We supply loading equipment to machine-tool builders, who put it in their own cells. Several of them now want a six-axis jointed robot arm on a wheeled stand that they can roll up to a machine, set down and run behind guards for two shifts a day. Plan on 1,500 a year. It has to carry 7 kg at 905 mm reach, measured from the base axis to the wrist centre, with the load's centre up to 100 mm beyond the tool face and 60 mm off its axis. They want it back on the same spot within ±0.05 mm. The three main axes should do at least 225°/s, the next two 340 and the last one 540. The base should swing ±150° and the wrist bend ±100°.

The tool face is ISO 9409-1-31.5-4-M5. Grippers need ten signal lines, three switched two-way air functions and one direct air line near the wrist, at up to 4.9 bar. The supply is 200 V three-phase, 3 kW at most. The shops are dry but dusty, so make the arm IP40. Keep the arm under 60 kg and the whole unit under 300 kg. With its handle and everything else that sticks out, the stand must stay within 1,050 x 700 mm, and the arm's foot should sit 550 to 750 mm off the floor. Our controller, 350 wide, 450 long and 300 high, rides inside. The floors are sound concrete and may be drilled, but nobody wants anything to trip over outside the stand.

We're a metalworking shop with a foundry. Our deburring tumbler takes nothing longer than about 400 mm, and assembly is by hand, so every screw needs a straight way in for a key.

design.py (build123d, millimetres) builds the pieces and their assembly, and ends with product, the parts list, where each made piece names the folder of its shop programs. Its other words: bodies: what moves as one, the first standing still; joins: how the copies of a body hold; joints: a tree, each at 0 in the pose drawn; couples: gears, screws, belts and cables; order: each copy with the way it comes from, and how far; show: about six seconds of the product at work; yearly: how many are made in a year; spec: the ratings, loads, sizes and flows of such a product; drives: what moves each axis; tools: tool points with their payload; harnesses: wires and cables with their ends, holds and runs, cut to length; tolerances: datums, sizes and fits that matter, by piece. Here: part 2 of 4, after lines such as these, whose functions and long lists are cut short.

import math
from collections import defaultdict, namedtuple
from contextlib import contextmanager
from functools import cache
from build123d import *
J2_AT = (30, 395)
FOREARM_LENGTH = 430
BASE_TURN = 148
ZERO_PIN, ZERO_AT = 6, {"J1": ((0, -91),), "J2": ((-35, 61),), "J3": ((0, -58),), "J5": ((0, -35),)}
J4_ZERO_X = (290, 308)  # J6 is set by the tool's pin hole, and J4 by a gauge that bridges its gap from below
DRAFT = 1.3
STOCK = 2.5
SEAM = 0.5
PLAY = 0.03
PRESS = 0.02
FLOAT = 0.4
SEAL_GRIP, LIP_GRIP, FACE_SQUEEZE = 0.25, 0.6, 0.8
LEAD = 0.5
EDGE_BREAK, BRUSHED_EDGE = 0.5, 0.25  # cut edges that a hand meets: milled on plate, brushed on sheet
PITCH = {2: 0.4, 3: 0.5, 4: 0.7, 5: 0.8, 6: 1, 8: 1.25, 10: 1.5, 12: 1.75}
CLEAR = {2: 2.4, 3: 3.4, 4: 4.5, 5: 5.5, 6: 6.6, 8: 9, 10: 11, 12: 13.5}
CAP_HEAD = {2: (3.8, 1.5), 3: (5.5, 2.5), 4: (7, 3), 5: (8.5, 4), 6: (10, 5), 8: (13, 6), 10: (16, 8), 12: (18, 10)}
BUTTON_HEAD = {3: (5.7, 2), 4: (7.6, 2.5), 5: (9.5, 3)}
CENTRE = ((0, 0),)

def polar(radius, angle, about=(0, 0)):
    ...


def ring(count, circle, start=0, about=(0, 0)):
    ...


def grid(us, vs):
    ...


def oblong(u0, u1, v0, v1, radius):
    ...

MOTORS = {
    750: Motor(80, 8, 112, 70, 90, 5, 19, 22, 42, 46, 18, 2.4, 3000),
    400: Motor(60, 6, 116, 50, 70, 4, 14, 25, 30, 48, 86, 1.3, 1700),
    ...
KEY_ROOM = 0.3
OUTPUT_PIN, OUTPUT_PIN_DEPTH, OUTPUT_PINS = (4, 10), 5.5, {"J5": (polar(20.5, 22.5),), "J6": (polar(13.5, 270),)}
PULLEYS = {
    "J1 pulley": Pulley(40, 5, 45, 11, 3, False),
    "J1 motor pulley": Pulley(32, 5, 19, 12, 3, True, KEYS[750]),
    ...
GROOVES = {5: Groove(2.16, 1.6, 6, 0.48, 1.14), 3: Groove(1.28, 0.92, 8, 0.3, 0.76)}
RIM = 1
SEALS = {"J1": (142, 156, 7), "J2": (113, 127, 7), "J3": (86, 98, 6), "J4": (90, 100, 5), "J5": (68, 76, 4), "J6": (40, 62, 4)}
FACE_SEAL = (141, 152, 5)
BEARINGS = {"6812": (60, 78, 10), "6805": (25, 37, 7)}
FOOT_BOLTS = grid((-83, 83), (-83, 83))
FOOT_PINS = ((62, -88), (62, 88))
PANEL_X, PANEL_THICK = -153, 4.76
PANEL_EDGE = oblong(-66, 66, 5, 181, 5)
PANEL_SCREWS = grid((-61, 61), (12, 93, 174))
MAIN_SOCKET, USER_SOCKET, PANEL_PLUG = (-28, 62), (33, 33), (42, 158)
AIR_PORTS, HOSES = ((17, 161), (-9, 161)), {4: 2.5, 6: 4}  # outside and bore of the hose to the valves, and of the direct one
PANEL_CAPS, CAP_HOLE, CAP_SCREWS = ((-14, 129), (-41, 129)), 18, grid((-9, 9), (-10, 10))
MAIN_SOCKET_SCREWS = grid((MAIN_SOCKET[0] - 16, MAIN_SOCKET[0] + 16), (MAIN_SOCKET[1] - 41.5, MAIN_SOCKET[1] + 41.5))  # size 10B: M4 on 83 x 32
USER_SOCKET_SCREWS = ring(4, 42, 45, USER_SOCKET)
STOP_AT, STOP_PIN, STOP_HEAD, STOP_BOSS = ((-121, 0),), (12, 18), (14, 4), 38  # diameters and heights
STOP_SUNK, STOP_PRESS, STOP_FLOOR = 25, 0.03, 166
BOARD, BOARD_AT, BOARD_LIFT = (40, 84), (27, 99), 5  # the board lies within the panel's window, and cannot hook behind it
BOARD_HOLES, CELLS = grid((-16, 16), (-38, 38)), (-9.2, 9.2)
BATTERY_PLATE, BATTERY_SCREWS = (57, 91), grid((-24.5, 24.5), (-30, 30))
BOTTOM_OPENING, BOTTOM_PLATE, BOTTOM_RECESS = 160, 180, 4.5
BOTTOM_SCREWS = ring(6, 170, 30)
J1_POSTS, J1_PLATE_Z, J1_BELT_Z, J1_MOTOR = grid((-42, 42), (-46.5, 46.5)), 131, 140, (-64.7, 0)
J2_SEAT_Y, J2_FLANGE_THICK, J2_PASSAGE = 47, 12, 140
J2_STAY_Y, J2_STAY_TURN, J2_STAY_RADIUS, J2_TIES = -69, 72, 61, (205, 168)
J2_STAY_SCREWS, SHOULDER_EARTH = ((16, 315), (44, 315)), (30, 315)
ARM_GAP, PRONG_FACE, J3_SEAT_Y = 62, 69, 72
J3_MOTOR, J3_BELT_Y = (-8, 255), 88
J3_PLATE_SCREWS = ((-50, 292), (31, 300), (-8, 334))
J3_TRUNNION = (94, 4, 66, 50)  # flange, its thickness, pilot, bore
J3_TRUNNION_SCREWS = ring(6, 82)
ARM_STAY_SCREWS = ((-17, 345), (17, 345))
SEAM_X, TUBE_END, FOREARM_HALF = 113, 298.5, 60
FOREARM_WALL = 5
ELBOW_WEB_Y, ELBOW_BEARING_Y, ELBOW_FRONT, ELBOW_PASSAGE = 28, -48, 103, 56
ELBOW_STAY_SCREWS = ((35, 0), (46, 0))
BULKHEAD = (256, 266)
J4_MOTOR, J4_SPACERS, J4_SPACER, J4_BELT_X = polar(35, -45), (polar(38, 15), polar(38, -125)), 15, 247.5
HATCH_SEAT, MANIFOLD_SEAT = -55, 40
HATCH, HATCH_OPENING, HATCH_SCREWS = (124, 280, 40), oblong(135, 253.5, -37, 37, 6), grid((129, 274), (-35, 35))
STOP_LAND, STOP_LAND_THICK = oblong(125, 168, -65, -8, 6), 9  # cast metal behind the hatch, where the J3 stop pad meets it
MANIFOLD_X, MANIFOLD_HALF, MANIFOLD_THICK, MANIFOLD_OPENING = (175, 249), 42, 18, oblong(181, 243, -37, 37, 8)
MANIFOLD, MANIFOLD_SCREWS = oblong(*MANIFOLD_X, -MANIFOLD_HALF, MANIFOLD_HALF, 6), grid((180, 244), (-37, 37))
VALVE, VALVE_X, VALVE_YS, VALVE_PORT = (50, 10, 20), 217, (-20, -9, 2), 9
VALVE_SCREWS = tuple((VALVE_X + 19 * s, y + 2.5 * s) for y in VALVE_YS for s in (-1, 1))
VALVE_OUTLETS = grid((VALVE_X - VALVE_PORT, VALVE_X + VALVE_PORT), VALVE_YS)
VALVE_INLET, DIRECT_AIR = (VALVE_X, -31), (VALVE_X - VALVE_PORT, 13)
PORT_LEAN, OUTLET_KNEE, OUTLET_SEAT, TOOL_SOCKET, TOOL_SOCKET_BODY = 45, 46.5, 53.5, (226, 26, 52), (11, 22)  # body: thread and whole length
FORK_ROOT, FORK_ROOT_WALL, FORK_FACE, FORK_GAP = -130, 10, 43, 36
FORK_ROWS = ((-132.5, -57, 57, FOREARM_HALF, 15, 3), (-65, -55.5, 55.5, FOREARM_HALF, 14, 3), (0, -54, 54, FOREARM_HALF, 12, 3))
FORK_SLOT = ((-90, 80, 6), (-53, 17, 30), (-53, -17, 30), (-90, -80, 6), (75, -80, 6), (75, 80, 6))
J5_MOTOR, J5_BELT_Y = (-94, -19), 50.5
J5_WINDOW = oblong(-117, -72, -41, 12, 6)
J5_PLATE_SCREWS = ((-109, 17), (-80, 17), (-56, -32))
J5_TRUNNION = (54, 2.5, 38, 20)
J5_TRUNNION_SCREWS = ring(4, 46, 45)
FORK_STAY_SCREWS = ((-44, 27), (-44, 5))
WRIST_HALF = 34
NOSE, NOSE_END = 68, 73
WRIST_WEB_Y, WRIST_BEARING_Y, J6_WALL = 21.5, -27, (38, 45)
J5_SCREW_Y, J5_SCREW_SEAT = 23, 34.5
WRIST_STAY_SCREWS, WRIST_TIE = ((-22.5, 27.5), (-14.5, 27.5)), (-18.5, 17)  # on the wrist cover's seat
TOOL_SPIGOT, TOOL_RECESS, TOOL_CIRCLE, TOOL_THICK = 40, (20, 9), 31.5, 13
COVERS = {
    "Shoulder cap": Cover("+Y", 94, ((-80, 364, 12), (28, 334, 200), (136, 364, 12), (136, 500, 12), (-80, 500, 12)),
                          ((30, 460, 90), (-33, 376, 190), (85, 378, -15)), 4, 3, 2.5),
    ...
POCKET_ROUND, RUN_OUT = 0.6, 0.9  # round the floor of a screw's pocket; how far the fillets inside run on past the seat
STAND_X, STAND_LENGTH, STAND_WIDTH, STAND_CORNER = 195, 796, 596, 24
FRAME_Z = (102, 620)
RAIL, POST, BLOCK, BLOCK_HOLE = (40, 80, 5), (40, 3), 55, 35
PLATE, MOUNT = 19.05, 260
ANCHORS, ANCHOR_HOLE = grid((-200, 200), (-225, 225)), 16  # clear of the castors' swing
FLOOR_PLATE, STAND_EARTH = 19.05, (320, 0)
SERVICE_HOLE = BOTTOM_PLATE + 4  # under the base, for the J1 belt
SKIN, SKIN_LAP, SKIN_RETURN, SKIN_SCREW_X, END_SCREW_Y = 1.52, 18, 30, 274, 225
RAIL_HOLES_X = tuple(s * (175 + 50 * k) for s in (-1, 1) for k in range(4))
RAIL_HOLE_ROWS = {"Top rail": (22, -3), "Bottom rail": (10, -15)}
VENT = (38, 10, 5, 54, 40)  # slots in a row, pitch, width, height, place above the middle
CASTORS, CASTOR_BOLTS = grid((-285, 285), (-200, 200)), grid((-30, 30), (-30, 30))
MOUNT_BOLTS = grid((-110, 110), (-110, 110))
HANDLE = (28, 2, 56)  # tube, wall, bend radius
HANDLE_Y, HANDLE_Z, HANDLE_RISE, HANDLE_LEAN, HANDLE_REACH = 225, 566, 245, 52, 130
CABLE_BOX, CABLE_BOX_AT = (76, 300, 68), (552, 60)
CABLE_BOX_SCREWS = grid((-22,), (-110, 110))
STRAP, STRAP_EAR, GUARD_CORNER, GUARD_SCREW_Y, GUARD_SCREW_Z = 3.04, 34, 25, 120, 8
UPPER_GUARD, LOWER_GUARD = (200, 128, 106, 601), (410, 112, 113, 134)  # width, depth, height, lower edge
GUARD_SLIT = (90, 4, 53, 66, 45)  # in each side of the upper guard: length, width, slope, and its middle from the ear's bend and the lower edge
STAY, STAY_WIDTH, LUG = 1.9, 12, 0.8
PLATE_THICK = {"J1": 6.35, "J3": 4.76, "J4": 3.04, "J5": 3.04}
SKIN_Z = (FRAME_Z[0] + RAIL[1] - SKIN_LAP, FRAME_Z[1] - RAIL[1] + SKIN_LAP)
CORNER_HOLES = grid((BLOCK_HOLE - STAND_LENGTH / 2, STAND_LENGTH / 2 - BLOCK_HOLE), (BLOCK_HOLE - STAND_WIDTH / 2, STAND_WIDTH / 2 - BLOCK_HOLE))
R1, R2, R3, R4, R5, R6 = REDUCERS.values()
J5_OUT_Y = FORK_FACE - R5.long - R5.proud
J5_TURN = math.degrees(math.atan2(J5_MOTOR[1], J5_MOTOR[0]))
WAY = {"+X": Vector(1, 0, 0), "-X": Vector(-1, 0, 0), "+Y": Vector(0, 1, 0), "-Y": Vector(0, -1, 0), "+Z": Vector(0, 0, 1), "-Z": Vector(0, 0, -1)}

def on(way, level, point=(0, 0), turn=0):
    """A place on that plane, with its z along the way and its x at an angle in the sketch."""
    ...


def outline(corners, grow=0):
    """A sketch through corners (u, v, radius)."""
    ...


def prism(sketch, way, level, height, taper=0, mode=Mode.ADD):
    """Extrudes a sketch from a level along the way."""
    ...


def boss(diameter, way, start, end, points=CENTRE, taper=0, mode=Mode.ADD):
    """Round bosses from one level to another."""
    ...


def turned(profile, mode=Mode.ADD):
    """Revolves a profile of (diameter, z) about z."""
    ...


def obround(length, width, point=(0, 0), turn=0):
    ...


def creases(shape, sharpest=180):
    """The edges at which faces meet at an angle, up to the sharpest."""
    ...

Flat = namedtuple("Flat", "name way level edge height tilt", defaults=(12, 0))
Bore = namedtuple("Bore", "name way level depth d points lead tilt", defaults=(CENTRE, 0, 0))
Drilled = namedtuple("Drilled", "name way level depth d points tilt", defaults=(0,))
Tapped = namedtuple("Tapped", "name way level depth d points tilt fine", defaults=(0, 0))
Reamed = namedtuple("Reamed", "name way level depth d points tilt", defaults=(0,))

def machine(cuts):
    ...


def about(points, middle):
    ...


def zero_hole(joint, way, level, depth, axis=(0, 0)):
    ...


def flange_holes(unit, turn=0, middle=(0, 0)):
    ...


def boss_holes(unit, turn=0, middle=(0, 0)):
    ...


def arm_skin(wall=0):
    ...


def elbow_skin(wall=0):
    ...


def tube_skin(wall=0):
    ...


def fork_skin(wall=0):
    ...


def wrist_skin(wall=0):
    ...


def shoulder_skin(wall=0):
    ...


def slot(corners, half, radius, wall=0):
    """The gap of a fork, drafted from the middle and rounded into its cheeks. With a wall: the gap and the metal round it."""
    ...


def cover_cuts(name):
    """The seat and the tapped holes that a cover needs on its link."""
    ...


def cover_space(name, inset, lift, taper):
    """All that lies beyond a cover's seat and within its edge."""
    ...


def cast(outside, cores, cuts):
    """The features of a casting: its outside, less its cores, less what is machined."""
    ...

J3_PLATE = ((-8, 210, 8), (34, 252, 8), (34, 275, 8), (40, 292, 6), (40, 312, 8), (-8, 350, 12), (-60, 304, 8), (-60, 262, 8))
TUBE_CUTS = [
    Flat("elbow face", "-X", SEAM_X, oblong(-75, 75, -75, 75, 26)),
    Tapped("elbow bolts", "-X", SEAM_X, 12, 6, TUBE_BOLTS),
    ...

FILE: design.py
@cache
def tube_core():
    with BuildPart() as part:
        add(tube_skin(FOREARM_WALL))
        prism(outline(((100, -31, 0), (132, -31, 4), (132, -50, 4), (BULKHEAD[0] + 1, -50, 3), (BULKHEAD[0] + 1, 49, 3), (132, 49, 4), (132, 31, 4), (100, 31, 0))),
              "+Y", -FOREARM_HALF, 2 * FOREARM_HALF, mode=Mode.INTERSECT)
        boss(82, "+X", BULKHEAD[0] - 2, TUBE_END, mode=Mode.SUBTRACT)
        block(MANIFOLD_X[0] - 6, BULKHEAD[1], -FOREARM_HALF, FOREARM_HALF, MANIFOLD_SEAT - 8, 60, mode=Mode.SUBTRACT)
        boss(R4.back - 4, "+X", 250, TUBE_END)
        boss(R4.flange - 1, "+X", BULKHEAD[1] + 2, TUBE_END + 25)
        prism(outline(HATCH_OPENING), "-Z", -45, 30)
        prism(outline(STOP_LAND), "-Z", HATCH_SEAT + STOP_LAND_THICK, 35, mode=Mode.SUBTRACT)
        prism(outline(MANIFOLD_OPENING), "+Z", MANIFOLD_SEAT - 10, 15)
        prism(outline(MANIFOLD, -1.5), "+Z", MANIFOLD_SEAT + 2, 33)
        boss(70, "-X", BULKHEAD[0] - 2, 85)  # a straight way for the key to the J4 reducer's screws
        boss(13, "-X", 134, SEAM_X - 0.5, J4_SPACERS[1:])  # a straight way for the tools to the J4 motor plate's lower screw
    return part.part


def make_forearm_tube():
    with BuildPart() as part:
        cast(tube_skin(), [tube_core()], TUBE_CUTS)
    return part.part


FORK_COVER_SCREWS = [s[:2] for s in COVERS["Fork cover"].screws]
FORK_CUTS = [
    *[cut for way, y in (("+Y", FORK_FACE), ("-Y", -FORK_FACE)) for cut in (
        Flat("cover seat", way, y, oblong(-150, 70, -75, 75, 26)), Tapped("cover screws", way, y, 8.5, 3, FORK_COVER_SCREWS))],
    Bore("J5 pilot", "+Y", FORK_FACE, 8.5, R5.body, lead=LEAD),
    Tapped("reducer and motor plate screws", "+Y", FORK_FACE, 8.5, 3, flange_holes(R5, J5_TURN + 22.5) + J5_PLATE_SCREWS),
    Bore("trunnion pilot", "-Y", -FORK_FACE, 8.5, J5_TRUNNION[2], lead=LEAD),
    Tapped("trunnion and stay screws", "-Y", -FORK_FACE, 8.5, 3, J5_TRUNNION_SCREWS + FORK_STAY_SCREWS),
    zero_hole("J5", "-Y", -FORK_FACE, 8),
    Flat("root face", "-X", FORK_ROOT, oblong(-65, 65, -75, 75, 26)),
    Bore("J4 pilot", "-X", FORK_ROOT, FORK_ROOT_WALL + 1, R4.boss, lead=LEAD),
    Tapped("J4 screws", "-X", FORK_ROOT, 8, R4.screw, flange_holes(R4)),
    Reamed("J4 zero pin", "-Z", FORK_ROWS[0][1], 5, ZERO_PIN, ((J4_ZERO_X[1] - FOREARM_LENGTH, 0),)),
]


@cache
def fork_outside():
    with BuildPart() as part:
        add(fork_skin(), clean=False)
        Box(400, 2 * (FORK_FACE + 2), 200, mode=Mode.INTERSECT)
    return part.part


@cache
def fork_gap_core():
    with BuildPart() as part:
        add(slot(FORK_SLOT, FORK_GAP, 3))
        boss(R5.body - 4, "+Y", 30, 60, taper=DRAFT)
        boss(J5_TRUNNION[2] - 4, "-Y", -30, -60, taper=DRAFT)
    return part.part


@cache
def fork_core():
    back = FORK_ROOT + FORK_ROOT_WALL
    room = ((back, -37, 3), (-114, -41, 3), (-114, -50, 3), (-78, -50, 3), (-58, -16, 30), (-58, 16, 30), (-78, 50, 3), (-114, 50, 3), (-114, 41, 3), (back, 37, 3))
    with BuildPart() as part:
        prism(outline(room), "-Y", FORK_GAP, FORK_GAP + FORK_FACE + 2)
        prism(outline(oblong(-112, -78, -30, 30, 8)), "-Y", -40, 25, 2)
        prism(outline(J5_WINDOW), "+Y", -FORK_FACE - 2, 2 * FORK_FACE + 4)
        prism(outline(J5_WINDOW), "+Y", FORK_FACE + 2, 20, 2)
        boss(R4.boss - 4, "-X", back + 1, FORK_ROOT - 22)
    return part.part


def make_fork():
    with BuildPart() as part:
        cast(fork_outside(), [fork_gap_core(), fork_core()], FORK_CUTS)
    return part.part


WRIST_CUTS = [
    Bore("seal seat", "+Y", WRIST_HALF + 1, SEALS["J5"][2] + 1, SEALS["J5"][1], lead=1.5),
    Bore("reducer well", "+Y", WRIST_HALF, WRIST_HALF - J5_OUT_Y - 1.3, R5.body + 2),
    Bore("output pilot", "+Y", J5_OUT_Y + 1.3, 1.3, R5.boss, lead=0.3),
    Drilled("J5 screws", "+Y", J5_OUT_Y, 8, CLEAR[R5.tap], boss_holes(R5)),
    Reamed("output pin", "+Y", J5_OUT_Y, 8, OUTPUT_PIN[0], OUTPUT_PINS["J5"]),
    Bore("bearing mouth", "-Y", -WRIST_HALF - 1, 1.5, BEARINGS["6805"][1] + 5),
    Bore("bearing seat", "-Y", 0.5 - WRIST_HALF, WRIST_HALF + WRIST_BEARING_Y - 0.5, BEARINGS["6805"][1] + PLAY, lead=LEAD),
    Bore("bearing shoulder", "-Y", WRIST_BEARING_Y, 2, J5_SCREW_SEAT),
    Bore("screw seat", "-Y", J5_SCREW_Y - 5, 5, J5_SCREW_SEAT),
    zero_hole("J5", "-Y", -WRIST_HALF, 7),
    Flat("nose face", "+X", NOSE_END, oblong(-45, 45, -45, 45, 26)),
    Bore("reducer pilot", "+X", NOSE_END, NOSE_END - J6_WALL[1], R6.flange, lead=LEAD),  # the seal sits in its mouth
    Bore("motor pilot", "+X", J6_WALL[1], 10, MOTORS[80].pilot),
    Tapped("reducer screws", "+X", J6_WALL[1], 6.8, 3, flange_holes(R6)),
    Tapped("motor screws", "+X", J6_WALL[1], 8, 3, ring(4, MOTORS[80].circle, 45)),
    *cover_cuts("Wrist cover"),
    Tapped("stay screws", "-X", COVERS["Wrist cover"].level, 7, 3, WRIST_STAY_SCREWS, COVERS["Wrist cover"].tilt),
    Flat("motor seat", "-X", J6_WALL[0], oblong(-WRIST_WEB_Y, WRIST_WEB_Y, -22, 22, 7.5), 70),
]


@cache
def wrist_outside():
    with BuildPart() as part:
        add(wrist_skin(), clean=False)
        boss(NOSE + 1, "+X", 44, NOSE_END + 2, taper=1)
    return part.part


@cache
def wrist_core():
    with BuildPart() as part:
        prism(outline(((-60, -21, 0), (-14, -21, 2), (-10, -25, 2), (J6_WALL[0] - 2, -25, 4), (J6_WALL[0] - 2, 25, 4), (20, 33, 6), (-12, 33, 3), (-12, 27.5, 2), (-60, 27.5, 0))), "-Y", WRIST_WEB_Y - 2, 49)
        fillet(part.faces().sort_by(Axis.Y)[0].edges(), 1.5)
        boss(45, "+Y", -WRIST_HALF, WRIST_BEARING_Y + 1, mode=Mode.SUBTRACT)
        prism(outline(((10, -35, 0), (45, -35, 0), (45, -19, 0), (22, -26, 0))), "+Z", -40, 80, mode=Mode.SUBTRACT)
        prism(outline(oblong(-16, -3, 27.2, 40, 2)), "-Y", -10, 25, mode=Mode.SUBTRACT)  # lug for the cable stay
        boss(30, "-Y", -20, -55, taper=DRAFT)
        add(cover_space("Wrist cover", STOCK, STOCK, -2))
        boss(MOTORS[80].pilot - 4, "+X", 30, NOSE_END)
        boss(R6.flange - 4, "+X", J6_WALL[1] + 2, NOSE_END + 22)
    return part.part


def make_wrist_housing():
    with BuildPart() as part:
        cast(wrist_outside(), [wrist_core()], WRIST_CUTS)
    return part.part


# ================================================================ moulded covers
COVER_SKINS = {"Shoulder cap": shoulder_skin, "Shoulder cover": shoulder_skin, "Arm cover left": arm_skin, "Arm cover right": arm_skin,
               "Elbow cover": elbow_skin, "Fork cover": fork_skin, "Wrist cover": wrist_skin}


def screw_pockets(name, wall, lift):
    """The pockets in which a cover's screws lie, open toward its rim. With a wall: the bosses behind them."""
    c = COVERS[name]
    width = CAP_HEAD[c.size][0] + 2 + 2 * wall
    with BuildPart() as pockets:
        for u, v, turn in c.screws:
            prism(obround(width + 24, width, polar(12, turn, (u, v)), turn), c.way, c.level + lift * math.copysign(1, c.level), 32, -2)
        if not wall:
            fillet(pockets.edges().group_by(Axis((0, 0, 0), WAY[c.way]))[0], POCKET_ROUND)
    return Rot(0, c.tilt, 0) * pockets.part


@cache
def cover_outside(name):
    with BuildPart() as part:
        add(COVER_SKINS[name](), clean=False)
        add(cover_space(name, SEAM, 0, DRAFT), mode=Mode.INTERSECT, clean=False)
        add(screw_pockets(name, 0, COVERS[name].lift), mode=Mode.SUBTRACT, clean=False)
    return part.part


def pulley_relief():
    """A notch in the left arm cover's end wall and under the arm's skin beside it, which clears the J3 motor's pulley."""
    with BuildPart() as notch:
        boss(52, "+Y", COVERS["Arm cover left"].level, J3_BELT_Y + 8.5, (J3_MOTOR,), 5)
    return notch.part


@cache
def cover_inside(name):
    """The room in a cover. End walls and bosses meet the skin in a radius of half the wall."""
    c = COVERS[name]
    seat = Plane(Rot(0, c.tilt, 0) * on(c.way, c.level))

    def rounded(room, radius, sharpest=180):
        edges = [edge for edge in creases(room, sharpest) if seat.to_local_coords(edge @ 0.5).Z > 0.1 - RUN_OUT]
        return room.fillet(radius, edges) if edges else room

    with BuildPart() as part:
        add(COVER_SKINS[name](c.wall), clean=False)
        add(cover_space(name, SEAM + c.wall, -RUN_OUT, DRAFT), mode=Mode.INTERSECT, clean=False)
        add(rounded(part.solid(), c.wall + 0.5, 55), mode=Mode.REPLACE, clean=False)  # behind the skin's shallow creases
        add(rounded(part.solid(), c.wall / 2), mode=Mode.REPLACE, clean=False)
        add(screw_pockets(name, 0.7 * c.wall, -1), mode=Mode.SUBTRACT, clean=False)
        add(rounded(part.solid(), c.wall / 2), mode=Mode.REPLACE, clean=False)
        if name == "Arm cover left":
            add(pulley_relief())
    return part.part


def cover_holes(name):
    c = COVERS[name]
    with BuildPart() as pins:
        boss(CLEAR[c.size] + 0.2, c.way, c.level, c.level + c.lift, c.screws, 1)
    return Rot(0, c.tilt, 0) * pins.part


def make_cover(name):
    with BuildPart() as part:
        add(cover_outside(name), clean=False)
        add(cover_inside(name), mode=Mode.SUBTRACT, clean=False)
        add(cover_holes(name), mode=Mode.SUBTRACT, clean=False)
    return part.part


# ================================================================ turned and milled pieces but for the stop pin and the tool flange
def make_turned(profile, cuts=()):
    with BuildPart() as part:
        turned(profile)
        machine(cuts)
    return part.part


def stop_pin_profile(stock=0):
    """One diameter through the base's face, with no notch where it bends. The stock is for grinding."""
    (d, top), (head, high) = STOP_PIN, STOP_HEAD
    shaft = d + STOP_PRESS + 2 * stock
    return [(0, -STOP_SUNK), (d - 1, -STOP_SUNK), (shaft, 1 + 2 * stock - STOP_SUNK), (shaft, top - high - 1 + stock), (head, top - high), (head, top - 1), (head - 2, top), (0, top)]


J2_FLANGE_PROFILE = [(R2.back + 1, 0), (R2.flange - 1, 0), (R2.flange, LEAD), (R2.flange, J2_FLANGE_THICK - LEAD), (R2.flange - 1, J2_FLANGE_THICK),
                     (MOTORS[750].pilot + 1, J2_FLANGE_THICK), (MOTORS[750].pilot, J2_FLANGE_THICK - LEAD), (MOTORS[750].pilot, R2.step + 0.3),
                     (R2.back, R2.step + 0.3), (R2.back, LEAD)]
J2_FLANGE_CUTS = [Drilled("reducer screws", "+Z", J2_FLANGE_THICK, J2_FLANGE_THICK + 0.5, CLEAR[R2.screw], flange_holes(R2)),
                  Tapped("motor screws", "+Z", J2_FLANGE_THICK, 10.4, 5, ring(4, MOTORS[750].circle, 45))]

TOOL_PROFILE = [(0, -TOOL_THICK), (R6.boss, -TOOL_THICK), (R6.boss, -TOOL_THICK - 1.5), (R6.boss + 1, -TOOL_THICK - 2), (TOOL_SPIGOT - 1, -TOOL_THICK - 2),
                (TOOL_SPIGOT, -TOOL_THICK - 1), (TOOL_SPIGOT, -LEAD), (TOOL_SPIGOT - 1, 0), (TOOL_RECESS[0] + 1, 0), (TOOL_RECESS[0], -LEAD),
                (TOOL_RECESS[0], -TOOL_RECESS[1]), (0, -TOOL_RECESS[1])]
TOOL_CUTS = [Drilled("J6 screws", "+Z", -TOOL_RECESS[1], 4.5, CLEAR[R6.tap], boss_holes(R6)),
             Tapped("tool screws", "+Z", 0, 8, 5, ring(4, TOOL_CIRCLE, 45)), Reamed("tool pin", "+Z", 0, 7, 5, ring(1, TOOL_CIRCLE, 90)),
             Reamed("output pin", "-Z", -TOOL_THICK, OUTPUT_PIN[1] - OUTPUT_PIN_DEPTH + 0.5, OUTPUT_PIN[0], OUTPUT_PINS["J6"])]

# The reducer sets each joint along its axis. One ring of the bearing opposite is pressed, and the other floats.
# The trunnion has play in its pilot, so that the bearing centres it on the reducer's axis before its screws are tightened.
TRUNNION_PLAY = 0.4
TRUNNIONS = {"J3": (J3_TRUNNION, "6812", -PLAY, PRONG_FACE + ELBOW_BEARING_Y, J3_TRUNNION_SCREWS, 4),
             "J5": (J5_TRUNNION, "6805", PRESS / 2, FORK_FACE + WRIST_BEARING_Y, J5_TRUNNION_SCREWS, 3)}


def trunnion(joint):
    """A hollow pivot: flange, pilot and bearing journal, with the cable's way flared at both ends."""
    (flange, thick, spigot, bore), bearing, oversize, reach, screws, size = TRUNNIONS[joint]
    journal, width = BEARINGS[bearing][0] + oversize, BEARINGS[bearing][2]
    spigot, end, step = spigot - TRUNNION_PLAY, reach - 0.5, reach - width - FLOAT
    profile = [(bore + 4, -thick), (flange - 1, -thick), (flange, LEAD - thick), (flange, 0), (spigot, 0), (spigot, step - 2), (spigot - 1, step - 1.5),
               (journal + 3, step - 1.5), (journal + 3, step), (journal, step), (journal, end - LEAD), (journal - 1, end), (bore + 2, end), (bore, end - 1), (bore, 2 - thick)]
    return profile, [Drilled("screws", "-Z", -thick, thick + 0.5, CLEAR[size], screws),
                     Tapped("jacking threads", "-Z", -thick, thick + 1.5, size, ring(2, 2 * math.hypot(*screws[0]), 90))]


SLEEVES = {"J1": (R1, 60, 3, 49), "J4": (R4, 42, 2, 33)}  # reducer, collar, its thickness, screw circle


def sleeve(joint):
    """Keeps the harness off a hollow reducer's fast shaft."""
    unit, collar, thick, circle = SLEEVES[joint]
    tube, bore, end = unit.bore - 1.5, unit.bore - 5, -(unit.proud + unit.thick + unit.long + unit.reach + 1)
    profile = [(bore + 1, end), (tube - 1, end), (tube, end + LEAD), (tube, 0), (collar, 0), (collar, thick), (bore + 4, thick), (bore, thick - 2), (bore, end + LEAD)]
    return profile, [Drilled("screws", "+Z", thick, thick + 0.5, CLEAR[3], ring(3, circle))]


def pulley_sizes(name):
    """Pitch, tip, root and rim seat diameters."""
    p = PULLEYS[name]
    pitch, groove = p.pitch * p.teeth / math.pi, GROOVES[p.pitch]
    tip = round(pitch - groove.under, 2)
    return pitch, tip, tip - 2 * groove.depth, math.floor(tip - 2 * groove.depth) - 2


def pulley_profile(name):
    p, (_, tip, _, seat) = PULLEYS[name], pulley_sizes(name)
    half = p.width / 2
    side = [(p.bore, half - 0.3), (p.bore + 0.6, half)] + ([(seat - 0.5, half), (seat + 0.05, half - 0.2), (seat + 0.05, half - RIM), (tip, half - RIM)] if p.rims else [(tip, half)])
    return side + [(d, -z) for d, z in side[::-1]]

def pulley_cuts(name):
    """The set screw lies in the root of a groove, where the belt doesn't bear."""
    p, tip = PULLEYS[name], pulley_sizes(name)[1]
    return [Tapped("set screw", "+X", tip / 2, (tip - p.bore) / 2 + 1.5, p.screw, CENTRE)]


def pulley_teeth(name):
    """The toothed outline: round roots, flared flanks and rounded tips."""
    p, (_, tip, root, _) = PULLEYS[name], pulley_sizes(name)
    form = GROOVES[p.pitch]
    foot = polar(form.root, 90 + form.flank, (root / 2 + form.root, 0))
    mouth = polar(form.depth, form.flank, foot)
    with BuildSketch() as groove:
        with BuildLine():
            ThreePointArc(foot, (root / 2, 0), (foot[0], -foot[1]))
            Polyline((foot[0], -foot[1]), (mouth[0], -mouth[1]), mouth, foot)
        make_face()
    with BuildSketch() as teeth:
        Circle(tip / 2)
        with PolarLocations(0, p.teeth):
            add(groove.sketch, mode=Mode.SUBTRACT)
        fillet([v for v in teeth.vertices() if math.hypot(v.X, v.Y) > tip / 2 - 0.01], form.tip)
    return teeth.sketch


def key_top(shaft, key):
    return shaft / 2 - key.sunk + key.size


def hub_keyway(shaft, key, start, end):
    block(0, key_top(shaft, key) + KEY_ROOM, -key.size / 2, key.size / 2, start, end, mode=Mode.SUBTRACT)


def make_pulley(name):
    p = PULLEYS[name]
    with BuildPart() as part:
        turned(pulley_profile(name))
        extrude(pulley_teeth(name), p.width, both=True, mode=Mode.INTERSECT)
        if p.key:
            hub_keyway(p.bore, p.key, -p.width, p.width)
        machine(pulley_cuts(name))
    return part.part


def rim_profile(name):
    _, tip, _, seat = pulley_sizes(name)
    return [(seat, 0), (math.floor(tip) + 3, 0), (math.floor(tip) + 3, RIM), (seat, RIM)]


def leaning(x, y, z):
    """A place on the manifold, as a point and a level square to its ports."""
    u, level = polar(math.hypot(x, z), math.degrees(math.atan2(z, x)) + PORT_LEAN)
    return (u, y), level


def outlet_seat(x, y):
    """The mouth of the outlet that a port in the manifold's underside feeds."""
    return x + (OUTLET_SEAT - OUTLET_KNEE) * math.tan(math.radians(PORT_LEAN)), y, OUTLET_SEAT


def outlet_cuts(x, ys):
    """A row of M5 ports for the tool's own fittings, in the floor of a leaning groove."""
    (u, _), level = leaning(*outlet_seat(x, 0))
    return [Flat("outlet groove", "+Z", level, oblong(u - 5.5, u + 5.5, min(ys) - 5.5, max(ys) + 5.5, 4), 12, PORT_LEAN),
            Tapped("outlets", "+Z", level, 5, 5, grid((u,), ys), PORT_LEAN),
            Drilled("outlet passages", "+Z", level, level - leaning(x, 0, OUTLET_KNEE)[1] + 0.6, 2.5, grid((u,), ys), PORT_LEAN)]


MANIFOLD_TOP, GALLERY_Z = MANIFOLD_SEAT + MANIFOLD_THICK, MANIFOLD_SEAT + 5.5
SOCKET_POINT, SOCKET_LEVEL = leaning(*TOOL_SOCKET)
MANIFOLD_CUTS = [
    Drilled("screws", "-Z", MANIFOLD_SEAT, MANIFOLD_THICK + 0.5, CLEAR[3], MANIFOLD_SCREWS),
    Drilled("valve ports", "-Z", MANIFOLD_SEAT, OUTLET_KNEE - MANIFOLD_SEAT + 0.6, 2.5, VALVE_OUTLETS + grid((VALVE_X,), VALVE_YS)),
    Tapped("valve screws", "-Z", MANIFOLD_SEAT, 5.6, 2, VALVE_SCREWS),
    Tapped("inlets", "-Z", MANIFOLD_SEAT, 4.8, 5, (VALVE_INLET, DIRECT_AIR)),
    Drilled("supply gallery", "-Y", -MANIFOLD_HALF, MANIFOLD_HALF + VALVE_YS[-1] + 2, 5, ((VALVE_X, GALLERY_Z),)),
    Tapped("gallery plug", "-Y", -MANIFOLD_HALF, 8, 6, ((VALVE_X, GALLERY_Z),)),
    *outlet_cuts(VALVE_X - VALVE_PORT, (*VALVE_YS, DIRECT_AIR[1])),
    *outlet_cuts(VALVE_X + VALVE_PORT, VALVE_YS),
    Bore("tool socket seat", "+Z", SOCKET_LEVEL + 20, 20, 21, (SOCKET_POINT,), 0, PORT_LEAN),
    Tapped("tool socket", "+Z", SOCKET_LEVEL, TOOL_SOCKET_BODY[0] + 1.5, 12, (SOCKET_POINT,), PORT_LEAN, 1),
    Drilled("way for the socket's back", "+Z", SOCKET_LEVEL, TOOL_SOCKET_BODY[1] + 1, 11, (SOCKET_POINT,), PORT_LEAN),
]


def make_valve_manifold():
    with BuildPart() as part:
        prism(outline(MANIFOLD), "+Z", MANIFOLD_SEAT, MANIFOLD_THICK)
        machine(MANIFOLD_CUTS)
    return part.part


def make_battery_board():
    with BuildPart() as part:
        with BuildSketch():
            Rectangle(*BOARD)
            with Locations(*BOARD_HOLES):
                Circle(1.6, mode=Mode.SUBTRACT)
            holes(2.64, [(x + 6 * s, 23.25 * s) for x in CELLS for s in (-1, 1)])  # pegs of the cell holders
        extrude(amount=1.6)
    return part.part


# ================================================================ sheet pieces: a flat, and bends (x of the line, angle, radius)
Sheet = namedtuple("Sheet", "flat thick cuts bends", defaults=((), ()))


def k_factor(radius, thick):
    return 0.38 if radius <= thick else 0.43 if radius <= 3 * thick else 0.5


def allowance(angle, radius, thick):
    return math.radians(abs(angle)) * (radius + k_factor(radius, thick) * thick)


def unrolled(legs, angles, thick, radii=None):
    """The bend lines and the length of a strip with these straight legs. Bends are one thickness in radius, unless given."""
    x, bends = legs[0], []
    for leg, angle, radius in zip(legs[1:], angles, radii or [thick] * len(angles)):
        bends.append((x + allowance(angle, radius, thick) / 2, angle, radius))
        x += allowance(angle, radius, thick) + leg
    return bends, x


def holes(diameter, points):
    with Locations(*points):
        Circle(diameter / 2, mode=Mode.SUBTRACT)


def slots(width, points, turn, travel=3):
    with Locations(*points):
        SlotCenterToCenter(travel, width, rotation=turn, mode=Mode.SUBTRACT)


def make_sheet(sheet, edge_break=0):
    def band(x0, x1):
        return Pos((x0 + x1) / 2, 0) * Face.make_rect(x1 - x0, 1000)

    zones = [(x - allowance(a, r, sheet.thick) / 2, x + allowance(a, r, sheet.thick) / 2, a, r) for x, a, r in sheet.bends]
    flat, place = sheet.flat.face(), Location()
    with BuildPart() as part:
        extrude((flat - band(zones[0][0], 2000)).faces() if zones else flat, sheet.thick, dir=(0, 0, 1))
        for (start, end, angle, radius), stop in zip(zones, [z[0] for z in zones[1:]] + [2000]):
            box = (flat & band(start, end)).bounding_box()
            hinge = Axis((start, 0, sheet.thick + radius if angle > 0 else -radius), (0, -math.copysign(1, angle), 0))
            section = Plane.YZ.offset(start) * Pos(box.center().Y, sheet.thick / 2) * Face.make_rect(box.size.Y, sheet.thick)
            revolve(place * section, hinge.located(place), abs(angle))
            place = place * Pos(hinge.position) * Rot(0, -angle, 0) * Pos(-hinge.position) * Pos(start - end, 0, 0)
            extrude((place * (flat & band(end, stop))).faces(), sheet.thick, dir=place.z_axis.direction)
        if edge_break:
            chamfer(creases(part.part), edge_break)
        machine(sheet.cuts)
    return part.part


def through(name, thick, size, points, fine=0):
    return Tapped(name, "+Z", thick, thick + 2 * (fine or PITCH[size]), size, points, 0, fine)


def motor_plate(joint, watts, edge, motor_at, motor_screws, screws, size, turn):
    """Carries a motor, and slides in its slots to tension the belt."""
    with BuildSketch() as flat:
        add(outline(edge))
        holes(MOTORS[watts].pilot + 0.3, (motor_at,))
        slots(CLEAR[size], screws, turn, size / 2)
    return Sheet(flat.sketch, PLATE_THICK[joint], [through("motor screws", PLATE_THICK[joint], MOTORS[watts].screw, motor_screws)])


J1_STAY_SCREWS, BASE_STAY_SCREWS = ((58, 0), (46, 0)), ((-99, -47.5), (-87, -47.5))
J1_STAY_FOOT, MAST_TOP, MAST_TAB, MAST_TIE = 46, 259, 20, 223
JIB_SCREWS, JIB_TIE, JIB_THICK = ((-1, 0), (-9, 0)), (-55, 14), 3.04
JIB_LEAN = 0.4  # slope of the tie's notches, which point the harness into its coil
ELBOW_TONGUE, ELBOW_TIE_PITCH = 128, 100
J4_MOTOR_SCREWS = ring(2, MOTORS[150].circle, 45, J4_MOTOR)


def j1_plate():
    """It is open round the reducer's pulley, so that the belt can be lifted on from below."""
    with BuildSketch() as opening:
        Circle(39)
        add(outline(oblong(-23, 45, -45, 45, 0)), mode=Mode.INTERSECT)
        fillet(opening.vertices().group_by(Axis.X)[0], 4)
    plate = motor_plate("J1", 750, oblong(-108, 65, -54, 54, 8), J1_MOTOR, ring(4, MOTORS[750].circle, 45, J1_MOTOR), J1_POSTS, 6, 0)
    with BuildSketch() as flat:
        add(plate.flat)
        add(opening.sketch, mode=Mode.SUBTRACT)
    return Sheet(flat.sketch, plate.thick, plate.cuts + [through("stay screws", plate.thick, 4, J1_STAY_SCREWS + BASE_STAY_SCREWS)])


def j3_plate():
    return motor_plate("J3", 400, J3_PLATE, J3_MOTOR, ring(4, MOTORS[400].circle, 0, J3_MOTOR), J3_PLATE_SCREWS, 5, 90)


def j4_plate():
    edge = ((-27, -25, 4), (-27, -38, 4), (0, -44.5, 4), (44.5, -44.5, 10), (44.5, 16.5, 5), (30, 16.5, 5), (22, -4, 8), (8, -8, 8), (2, -22, 8))
    return motor_plate("J4", 150, edge, J4_MOTOR, J4_MOTOR_SCREWS, J4_SPACERS, 4, -45)


def j5_plate():
    edge = ((-115.5, -40, 5), (-49, -40, 5), (-49, -25, 5), (-72, -10, 8), (-72, 23, 5), (-115.5, 23, 5))
    return motor_plate("J5", 100, edge, J5_MOTOR, ring(4, MOTORS[100].circle, 45, J5_MOTOR), J5_PLATE_SCREWS, 3, J5_TURN)


def tongue(start, end, ties, y=0):
    """A strip that the harness is tied to, notched for each tie."""
    add(outline(oblong(start, end, y - STAY_WIDTH / 2, y + STAY_WIDTH / 2, 2)))
    holes(6, grid(ties, (y - STAY_WIDTH / 2 - 1.5, y + STAY_WIDTH / 2 + 1.5)))


def angle_stay(pitch, legs, angles, ties=(0,)):
    bends, end = unrolled(legs, angles, STAY)
    with BuildSketch() as flat:
        tongue(-5.5, end, [end - 7 - back for back in ties])
        holes(CLEAR[4], ((0, 0), (pitch, 0)))
    return Sheet(flat.sketch, STAY, (), bends)


def tee_stay(pitch, size, reach, angle, length, ties=()):
    bends, end = unrolled((reach, length), (angle,), STAY)
    with BuildSketch() as flat:
        tongue(0, end, (*ties, end - 7))
        SlotCenterToCenter(pitch, 3 * size + 2, rotation=90)
        holes(CLEAR[size], ((0, -pitch / 2), (0, pitch / 2)))
    return Sheet(flat.sketch, STAY, (), bends)


def base_stay():
    return angle_stay(math.dist(*BASE_STAY_SCREWS), (21, 65, 22), (90, -90))


def j1_stay():
    return angle_stay(math.dist(*J1_STAY_SCREWS), (J1_STAY_FOOT, 22), (90,))


def j1_mast():
    """Stands up through the J1 sleeve from the base, so that the harness lies still in that bore."""
    rise = MAST_TOP - (J1_PLATE_Z - PLATE_THICK["J1"]) - 3 * STAY
    bends, end = unrolled((J1_STAY_FOOT, rise, MAST_TAB), (-90, 90), STAY)
    tab_root, knee = J1_STAY_SCREWS[0][0] - J1_STAY_FOOT - 3 * STAY, end - MAST_TAB - allowance(90, STAY, STAY)
    with BuildSketch() as flat:
        tongue(-5.5, end, (knee - (MAST_TOP - 2 * STAY - MAST_TIE),))
        holes(CLEAR[4], ((0, 0), (math.dist(*J1_STAY_SCREWS), 0)))
        holes(CLEAR[3], [(end - MAST_TAB + tab_root - x, y) for x, y in JIB_SCREWS])
    return Sheet(flat.sketch, STAY, (), bends)


def j1_jib():
    """On top of the mast. It holds the inner end of the J1 coil off the axis, so that the coil winds and unwinds instead of twisting."""
    (x, y), half = JIB_TIE, STAY_WIDTH / 2
    with BuildSketch() as flat:
        add(outline(((half, -half, 2), (half, half, 2), (x + half, half, 2), (x + half, y + 10, 2), (x - half, y + 10, 2), (x - half, -half, 6))))
        holes(6, [(x + side, y - JIB_LEAN * side) for side in (-half - 1.5, half + 1.5)])
    return Sheet(flat.sketch, JIB_THICK, [through("mast screws", JIB_THICK, 3, JIB_SCREWS)])


def elbow_stay():
    """The trunk is tied at its root. The wrist's wires double back to its tip, behind J3, and twist over the whole length of the forearm from there."""
    return angle_stay(math.dist(*ELBOW_STAY_SCREWS), (31, ELBOW_TONGUE), (-90,), (0, ELBOW_TIE_PITCH))


def arm_stay():
    return tee_stay(math.dist(*ARM_STAY_SCREWS), 4, 113, -22, 52, (100,))


def fork_stay():
    return tee_stay(math.dist(*FORK_STAY_SCREWS), 3, 20, -40, 24)


def wrist_stay():
    """A flat hook beside the J6 motor, notched for one tie."""
    (u0, v), (u1, _) = WRIST_STAY_SCREWS
    knee = WRIST_TIE[1] + u1 - WRIST_TIE[0]
    with BuildSketch() as flat:
        for a, b, width in (((u0, v), (u1, v), 7.4), ((u1, v), (u1, knee), 6), ((u1, knee), polar(4, 225, WRIST_TIE), 6)):
            with Locations((Vector(a) + Vector(b)) / 2):
                SlotCenterToCenter(math.dist(a, b), width, rotation=math.degrees(math.atan2(b[1] - a[1], b[0] - a[0])))
        holes(3, ring(2, 7.4, 135, WRIST_TIE))
        holes(CLEAR[3], WRIST_STAY_SCREWS)
    return Sheet(flat.sketch, STAY)


def j2_stay():
    """A half ring round the J2 motor. The harness is tied along it, and leaves its end as a coil that lies round the motor in the hub."""
    screws = [polar(math.dist(p, J2_AT), math.degrees(math.atan2(p[1] - J2_AT[1], p[0] - J2_AT[0])) + 90 - J2_STAY_TURN) for p in (*J2_STAY_SCREWS, SHOULDER_EARTH)]
    foot = -J2_STAY_TURN
    with BuildSketch() as flat:
        Circle(J2_STAY_RADIUS + 7)
        Circle(J2_STAY_RADIUS - 7, mode=Mode.SUBTRACT)
        Polygon((0, 0), polar(120, foot + 16), (120, 120), (-120, 120), polar(120, J2_TIES[1] - 10), align=None, mode=Mode.SUBTRACT)
        fillet(flat.vertices(), 2)
        with Locations(polar(72, foot)):
            RectangleRounded(32, 42, 5, rotation=foot)
        holes(CLEAR[4], screws)
        holes(6, [polar(J2_STAY_RADIUS + side * 8.5, angle) for angle in J2_TIES for side in (-1, 1)])
    return Sheet(flat.sketch, STAY)


PORT_CAP_SCREWS = tuple(p for cap in PANEL_CAPS for p in about(CAP_SCREWS, cap))


def connector_panel():
    with BuildSketch() as flat:
        add(outline(PANEL_EDGE))
        holes(CLEAR[4], PANEL_SCREWS)
        holes(25, (USER_SOCKET,))
        holes(20, (PANEL_PLUG,))
        holes(CAP_HOLE, PANEL_CAPS)
        with Locations(BOARD_AT):
            RectangleRounded(BOARD[0] + 1.5, BOARD[1] + 1.5, 1, mode=Mode.SUBTRACT)
        with Locations(MAIN_SOCKET):
            RectangleRounded(35, 61, 3, mode=Mode.SUBTRACT)
    return Sheet(flat.sketch, PANEL_THICK, [through("main socket screws", PANEL_THICK, 4, MAIN_SOCKET_SCREWS), through("air ports", PANEL_THICK, 10, AIR_PORTS, 1),
                                            through("socket, cap and battery plate screws", PANEL_THICK, 3, USER_SOCKET_SCREWS + PORT_CAP_SCREWS + about(BATTERY_SCREWS, BOARD_AT))])


def battery_plate():
    """Carries the battery board, and draws it out through the panel when the cells are changed."""
    with BuildSketch() as flat:
        RectangleRounded(*BATTERY_PLATE, 3)
        holes(4.2, BOARD_HOLES)
        holes(CLEAR[3], BATTERY_SCREWS)
    return Sheet(flat.sketch, STAY)


def bottom_plate():
    with BuildSketch() as flat:
        Circle(BOTTOM_PLATE / 2)
        holes(CLEAR[4], BOTTOM_SCREWS)
    return Sheet(flat.sketch, STAY)


def hatch():
    with BuildSketch() as flat:
        add(outline(oblong(HATCH[0], HATCH[1], -HATCH[2], HATCH[2], 5)))
        holes(CLEAR[3], HATCH_SCREWS)
    return Sheet(flat.sketch, SKIN)


# ================================================================ stand
SKIN_HEIGHT = SKIN_Z[1] - SKIN_Z[0]
SKIN_EDGE = 7
SKIN_SCREW_ROWS = (SKIN_EDGE - SKIN_HEIGHT / 2, SKIN_HEIGHT / 2 - SKIN_EDGE)
RAIL_SCREW_Z = RAIL[1] / 2 - SKIN_LAP + SKIN_EDGE
RAIL_Z = (FRAME_Z[0] + RAIL[1] / 2, FRAME_Z[1] - RAIL[1] / 2)
POST_LENGTH = RAIL_Z[1] - RAIL_Z[0] - RAIL[1]
FLOOR_Z = FRAME_Z[0] + 1.5 * RAIL[2]


def side_skin():
    bends, end = unrolled((SKIN_RETURN, STAND_LENGTH - 2 * STAND_CORNER + 0.6, SKIN_RETURN), (90, 90), SKIN, (STAND_CORNER, STAND_CORNER))
    with BuildSketch() as flat:
        Rectangle(end, SKIN_HEIGHT, align=(Align.MIN, Align.CENTER))
        holes(CLEAR[5], grid((end / 2 - SKIN_SCREW_X, end / 2 + SKIN_SCREW_X), SKIN_SCREW_ROWS))
    return Sheet(flat.sketch, SKIN, (), bends)


def end_panel(vented):
    """The front panel has the vent. The rear one reaches down behind the lower guard."""
    count, pitch, width, height, above = VENT
    half, middle = STAND_WIDTH / 2 - STAND_CORNER - SKIN_RETURN - 1, sum(SKIN_Z) / 2
    with BuildSketch() as flat:
        add(outline(oblong(-half, half, (SKIN_Z[0] if vented else LOWER_GUARD[3]) - middle, SKIN_HEIGHT / 2, 2)))
        holes(CLEAR[5], grid((-END_SCREW_Y, END_SCREW_Y), SKIN_SCREW_ROWS))
        if vented:
            with Locations((0, above)), GridLocations(pitch, height + 6, count, 2):
                SlotOverall(height, width, rotation=90, mode=Mode.SUBTRACT)
        else:
            holes(CLEAR[5], grid((-END_SCREW_Y, END_SCREW_Y), (RAIL_Z[0] + GUARD_SCREW_Z - middle,)))
            with Locations((0, -70)):
                RectangleRounded(240, 70, 12, mode=Mode.SUBTRACT)  # window for the controller's sockets
    return Sheet(flat.sketch, SKIN)


GUARDS = {"Upper cable guard": (UPPER_GUARD, GUARD_SCREW_Y, (RAIL_Z[1] + RAIL_SCREW_Z, FRAME_Z[1] + PLATE / 2)),
          "Lower cable guard": (LOWER_GUARD, END_SCREW_Y, (RAIL_Z[0] + GUARD_SCREW_Z, RAIL_Z[0] + RAIL_SCREW_Z))}


def guard(name):
    """A hoop, open above and below, behind which the controller's cables run down the stand."""
    (width, depth, height, low), screw_y, rows = GUARDS[name]
    ear, side, back = STRAP_EAR - STRAP, depth - 3 * STRAP - GUARD_CORNER, width - 2 * STRAP - 2 * GUARD_CORNER
    bends, end = unrolled((ear, side, back, side, ear), (90, -90, -90, 90), STRAP, (STRAP, GUARD_CORNER, GUARD_CORNER, STRAP))
    inset = width / 2 + STRAP_EAR - screw_y
    with BuildSketch() as flat:
        RectangleRounded(end, height, 4, align=(Align.MIN, Align.MIN))
        holes(CLEAR[5] + 0.5, grid((inset, end - inset), [z - low for z in rows]))
        if name == "Upper cable guard":
            length, gap, lean, out, up = GUARD_SLIT
            for x, turn in ((bends[0][0] + out, -lean), (bends[3][0] - out, lean)):
                slots(gap, ((x, up),), turn, length)
    return Sheet(flat.sketch, STRAP, (), bends)


def floor_plate():
    with BuildSketch() as flat:
        Rectangle(STAND_LENGTH - 2 * RAIL[0], STAND_WIDTH - 2 * RAIL[0])
        with GridLocations(STAND_LENGTH, STAND_WIDTH, 2, 2):
            Rectangle(2 * BLOCK + 2, 2 * BLOCK + 2, mode=Mode.SUBTRACT)
    return Sheet(flat.sketch, FLOOR_PLATE, [through("castor screws", FLOOR_PLATE, 8, [p for c in CASTORS for p in about(CASTOR_BOLTS, c)]),
                                            Tapped("earth screw", "+Z", FLOOR_PLATE, 9, 4, (STAND_EARTH,)),
                                            Drilled("anchor rods", "+Z", FLOOR_PLATE, FLOOR_PLATE + 0.5, ANCHOR_HOLE, ANCHORS)])


def sunk_screws(name, points):
    return [Drilled(name, "+Z", PLATE, PLATE + 0.5, CLEAR[12], points), Bore("counterbores", "+Z", PLATE, 12.5, 20, points, EDGE_BREAK)]


def top_plate():
    with BuildSketch() as flat:
        RectangleRounded(STAND_LENGTH, STAND_WIDTH, STAND_CORNER)
        holes(SERVICE_HOLE, ((-STAND_X, 0),))
    return Sheet(flat.sketch, PLATE, [*sunk_screws("frame screws", CORNER_HOLES), through("mounting plate screws", PLATE, 12, about(MOUNT_BOLTS, (-STAND_X, 0))),
                                      Tapped("guard screws", "+X", STAND_LENGTH / 2, 9, 5, grid((-GUARD_SCREW_Y, GUARD_SCREW_Y), (PLATE / 2,))),
                                      Drilled("cable box screws", "+Z", PLATE, PLATE + 0.5, CLEAR[6], about(CABLE_BOX_SCREWS, (CABLE_BOX_AT[0] - STAND_X, CABLE_BOX_AT[1])))])


def under_base(points):
    return [polar(math.hypot(x, y), math.degrees(math.atan2(y, x)) + BASE_TURN) for x, y in points]


def mounting_plate():
    with BuildSketch() as flat:
        RectangleRounded(MOUNT, MOUNT, 3)
        holes(SERVICE_HOLE, CENTRE)
    return Sheet(flat.sketch, PLATE, [*sunk_screws("top plate screws", MOUNT_BOLTS), through("foot bolts", PLATE, 10, under_base(FOOT_BOLTS)),
                                      Reamed("locating pins", "+Z", PLATE, 7, 6, under_base(FOOT_PINS))])


def rail(name):
    """The length of a frame rail and the tapped holes in its outer wall."""
    def wall_holes(what, size, points):
        return Tapped(what, "-Y", -RAIL[0] / 2, RAIL[2] + 3, size, points)

    if name == "Cross rail":
        screws = grid((-END_SCREW_Y, END_SCREW_Y), (-RAIL_SCREW_Z, -GUARD_SCREW_Z)) + grid((-GUARD_SCREW_Y, GUARD_SCREW_Y), (RAIL_SCREW_Z,))
        return STAND_WIDTH - 2 * BLOCK, [wall_holes("panel screws", 5, screws), wall_holes("accessory holes", 8, grid((-175, -125, -75, 75, 125, 175), RAIL_HOLE_ROWS["Top rail"]))]
    screws = grid((-SKIN_SCREW_X, SKIN_SCREW_X), (-RAIL_SCREW_Z if name == "Top rail" else RAIL_SCREW_Z,))
    return STAND_LENGTH - 2 * BLOCK, [wall_holes("skin screws", 5, screws), wall_holes("accessory holes", 8, grid(RAIL_HOLES_X, RAIL_HOLE_ROWS[name]))]


def make_box_tube(width, height, wall, length, cuts=()):
    with BuildPart() as part:
        with BuildSketch(Plane.YZ):
            RectangleRounded(width, height, 1.5 * wall)
            RectangleRounded(width - 2 * wall, height - 2 * wall, 0.5 * wall, mode=Mode.SUBTRACT)
        extrude(amount=length / 2, both=True)
        machine(cuts)
    return part.part


BLOCK_AXIS = ((BLOCK / 2 - BLOCK_HOLE, BLOCK / 2 - BLOCK_HOLE),)
BLOCK_CUTS = [Tapped("foot or top plate screw", "+Z", RAIL[1] / 2, 27, 12, BLOCK_AXIS), Drilled("room for a raised foot", "-Z", -RAIL[1] / 2, 56, CLEAR[12], BLOCK_AXIS)]


def make_corner_block():
    with BuildPart() as part:
        Box(BLOCK, BLOCK, RAIL[1])
        fillet(part.edges().filter_by(Axis.Z).sort_by_distance((BLOCK, BLOCK, 0))[0], STAND_CORNER)
        machine(BLOCK_CUTS)
    return part.part


def make_handle():
    tube, wall, radius = HANDLE
    up, back = polar(HANDLE_REACH, HANDLE_LEAN)
    side = [(0, -HANDLE_Y, 0), (0, -HANDLE_Y, HANDLE_RISE), (back, -HANDLE_Y, HANDLE_RISE + up)]
    with BuildPart() as part:
        with BuildLine():
            FilletPolyline(*side, *[(x, -y, z) for x, y, z in side[::-1]], radius=radius)
        with BuildSketch(Plane(side[0])):
            Circle(tube / 2)
            Circle(tube / 2 - wall, mode=Mode.SUBTRACT)
        sweep()
    return part.part


# ================================================================ the made pieces of each family
def make_floor_plate():
    return make_sheet(floor_plate())


def make_bottom_rail():
    return make_box_tube(*RAIL, *rail("Bottom rail"))


def make_cross_rail():
    return make_box_tube(*RAIL, *rail("Cross rail"))


def make_post():
    return make_box_tube(POST[0], *POST, POST_LENGTH)


def make_top_rail():
    return make_box_tube(*RAIL, *rail("Top rail"))


def make_top_plate():
    return make_sheet(top_plate(), EDGE_BREAK)


def make_mounting_plate():
    return make_sheet(mounting_plate(), EDGE_BREAK)


def make_side_skin():
    return make_sheet(side_skin(), BRUSHED_EDGE)


def make_rear_panel():
    return make_sheet(end_panel(False), BRUSHED_EDGE)


def make_front_panel():
    return make_sheet(end_panel(True), BRUSHED_EDGE)


def make_upper_cable_guard():
    return make_sheet(guard("Upper cable guard"))


def make_lower_cable_guard():
    return make_sheet(guard("Lower cable guard"), BRUSHED_EDGE)


def make_j1_pulley():
    return make_pulley("J1 pulley")


def make_j1_cable_sleeve():
    return make_turned(*sleeve("J1"))


def make_j1_motor_plate():
    return make_sheet(j1_plate())


def make_j1_motor_pulley():
    return make_pulley("J1 motor pulley")


def make_j1_motor_pulley_rim():
    return make_turned(rim_profile("J1 motor pulley"))


def make_base_cable_stay():
    return make_sheet(base_stay())


def make_j1_cable_stay():
    return make_sheet(j1_stay())


def make_j1_cable_mast():
    return make_sheet(j1_mast())


def make_j1_cable_jib():
    return make_sheet(j1_jib())


def make_stop_pin():
    return make_turned(stop_pin_profile())


def make_j2_motor_flange():
    return make_turned(J2_FLANGE_PROFILE, J2_FLANGE_CUTS)


def make_j2_cable_stay():
    return make_sheet(j2_stay())


def make_j3_motor_plate():
    return make_sheet(j3_plate())


def make_j3_pulley():
    return make_pulley("J3 pulley")


def make_j3_pulley_rim():
    return make_turned(rim_profile("J3 pulley"))


def make_elbow_cable_stay():
    return make_sheet(elbow_stay())


def make_j3_trunnion():
    return make_turned(*trunnion("J3"))


def make_arm_cable_stay():
    return make_sheet(arm_stay())


def make_j4_pulley():
    return make_pulley("J4 pulley")


def make_j4_cable_sleeve():
    return make_turned(*sleeve("J4"))


def make_j5_pulley():
    return make_pulley("J5 pulley")


def make_wrist_pulley():
    return make_pulley("Wrist pulley")


def make_j5_trunnion():
    return make_turned(*trunnion("J5"))


def make_j5_motor_plate():
    return make_sheet(j5_plate())


def make_wrist_pulley_rim():
    return make_turned(rim_profile("Wrist pulley"))


def make_fork_cable_stay():
    return make_sheet(fork_stay())


def make_wrist_cable_stay():
    return make_sheet(wrist_stay())


def make_tool_flange():
    return make_turned(TOOL_PROFILE, TOOL_CUTS)


def make_j4_motor_plate():
    return make_sheet(j4_plate())


def make_connector_panel():
    return make_sheet(connector_panel())


def make_battery_plate():
    return make_sheet(battery_plate())


def make_bottom_plate():
    return make_sheet(bottom_plate())


def make_hatch():
    return make_sheet(hatch())


def make_shoulder_cap():
    return make_cover("Shoulder cap")


def make_shoulder_cover():
    return make_cover("Shoulder cover")


def make_arm_cover_left():
    return make_cover("Arm cover left")


def make_arm_cover_right():
    return make_cover("Arm cover right")


def make_elbow_cover():
    return make_cover("Elbow cover")


def make_wrist_cover():
    return make_cover("Wrist cover")


def make_fork_cover():
    return make_cover("Fork cover")


# ================================================================ bought pieces
def hexagon(across):
    with BuildSketch() as sketch:
        RegularPolygon(across / 2, 6, major_radius=False)
    return sketch.sketch


def block(u0, u1, v0, v1, z0, z1, radius=0, mode=Mode.ADD):
    return prism(outline(oblong(u0, u1, v0, v1, radius)), "+Z", z0, z1 - z0, mode=mode)


def shank(d, length):
    return [(0, -length), (0.76 * d, -length), (d, 0.12 * d - length), (d, 0)]


def make_cap_screw(d, length):
    head, key = CAP_HEAD[d]
    with BuildPart() as part:
        turned(shank(d, length) + [(head, 0), (head, 0.9 * d), (0.9 * head, d), (0, d)])
        prism(hexagon(key), "-Z", d, 0.55 * d, mode=Mode.SUBTRACT)
    return part.part


def make_button_screw(d, length):
    head, key = BUTTON_HEAD[d]
    with BuildPart() as part:
        turned(shank(d, length) + [(head, 0), (head, 0.1 * d), (0.8 * head, 0.36 * d), (0.48 * head, 0.55 * d), (0, 0.55 * d)])
        prism(hexagon(key), "-Z", 0.55 * d, 0.33 * d, mode=Mode.SUBTRACT)
    return part.part


def make_set_screw(d, length):
    with BuildPart() as part:
        turned(shank(d, length) + [(0, 0)])
        prism(hexagon(d / 2), "-Z", 0, 0.4 * length, mode=Mode.SUBTRACT)
    return part.part


def make_ring(bore, outside, height):
    return make_turned([(bore, 0), (outside, 0), (outside, height), (bore, height)])


def make_dowel():
    return make_turned([(0, 0), (4.8, 0), (6, 0.6), (6, 11.4), (4.8, 12), (0, 12)])


def make_spacer():
    with BuildPart() as part:
        prism(hexagon(7), "+Z", 0, J4_SPACER)
        turned(shank(4, 8) + [(0, 0)])
        boss(4, "-Z", J4_SPACER, J4_SPACER - 9, mode=Mode.SUBTRACT)
    return part.part

def make_diamond_pin(d, length):
    """It clocks what a round pin or a pilot centres: its free end bears on two lands only."""
    seated, head = length / 2 + 0.5, d - 0.02
    with BuildPart() as part:
        turned([(0, 0), (0.8 * d, 0), (d + PRESS, 0.1 * d), (d + PRESS, seated), (head, seated), (head, length - 0.1 * d), (0.8 * d, length), (0, length)])
        with BuildSketch(Plane.XY.offset(seated)):
            Circle(d)
            Polygon((0.8 * d, 0), (0, 0.4 * d), (-0.8 * d, 0), (0, -0.4 * d), mode=Mode.SUBTRACT)
        extrude(amount=length, mode=Mode.SUBTRACT)
    return part.part


def make_earth_screw():
    with BuildPart() as part:
        turned(shank(4, 8) + [(8, 0), (8, 0.6), (0, 0.6)])
        prism(hexagon(7), "+Z", 0.6, 2.8)
    return part.part


def make_tube_plug():
    tube, bore = HANDLE[0] - 0.4, HANDLE[0] - 2 * HANDLE[1] + 0.5
    return make_turned([(bore - 4, -10), (bore - 1.5, -10), (bore, -8), (bore, 0), (tube, 0), (tube - 3, 3), (0, 3), (0, 0), (bore - 4, 0)])


def make_lock_nut():
    with BuildPart() as part:
        prism(hexagon(18), "+Z", 0, 10.8)
        boss(12, "+Z", 0, 11, mode=Mode.SUBTRACT)
    return part.part


def make_bearing(name, inner):
    bore, outside, width = BEARINGS[name]
    split = bore + 0.32 * (outside - bore)
    return make_ring(bore, split, width) if inner else make_ring(split + 0.1, outside, width)


def make_lip_seal(joint):
    """Drawn free: over size in its seat, and under size on its shaft."""
    shaft, outside, width = SEALS[joint][0] - LIP_GRIP, SEALS[joint][1] + SEAL_GRIP, SEALS[joint][2]
    return make_turned([(shaft + 1.5, 0), (outside, 0), (outside, width - 0.5), (outside - 1, width), (outside - 2.5, width), (outside - 2.5, 1.2),
                        (shaft + 3.5, 1.2), (shaft + 2.5, width - 0.6), (shaft, width - 0.6), (shaft, width - 1.4)])


def make_face_seal():
    bore, outside, height = FACE_SEAL[0], FACE_SEAL[1] + SEAL_GRIP, FACE_SEAL[2] + FACE_SQUEEZE
    return make_turned([(bore, 0), (outside, 0), (outside, 2.5), (bore + 5, 2.5), (outside - 2, height - 0.8), (outside - 2, height), (outside - 4, height), (bore, 2.5)])


def motor_sockets(watts):
    """Plug, its sizes, the middle of the socket's mouth, the way out and the way along its row, for power with brake and for the encoder. All plugs latch."""
    m = MOTORS[watts]
    power = "Micro-Fit 2x3", (9.9, 6.9, 6)  # Micro-Fit 3.0, rated 600 V
    if m.square > 40:
        return [(plug, size, (m.square / 2 + 8, y, -m.socket), "+X", "+Y") for plug, size, y in ((*power, -10.5), ("Micro-Fit 2x6", (18.9, 6.9, 6), 6))]
    if watts == 80:
        # On the top and the back of the rear cap, which stands out of the wrist housing when the cover is off.
        return [(*power, (m.square / 2 + 1.7, -5, -m.socket - 2), "+Y", "+Z"), ("CLIK-Mate 6", (11, 5.5, 4), (0, -7, -m.length - 3), "+Y", "+X")]
    return [(plug, size, (m.square / 2 + size[1] / 2 + 0.2, y, -m.socket - 5), "-Z", "+Y") for plug, size, y in ((*power, -6.5), ("CLIK-Mate 2x6", (11, 7, 4), 7.5))]


def motor_shaft(m):
    """The rotor's outline from the rear: encoder disc, brake disc and magnets."""
    rear, stack = 6 - m.length, -m.flange - 3 - m.stack
    return [(m.shaft, rear), (m.shaft, rear + 3), (m.rotor + 4, rear + 3), (m.rotor + 4, rear + 4), (m.shaft, rear + 4), (m.shaft, stack - 12), (m.rotor + 8, stack - 12),
            (m.rotor + 8, stack - 9), (m.shaft, stack - 9), (m.shaft, stack), (m.rotor, stack), (m.rotor, stack + m.stack), (m.shaft, stack + m.stack)]
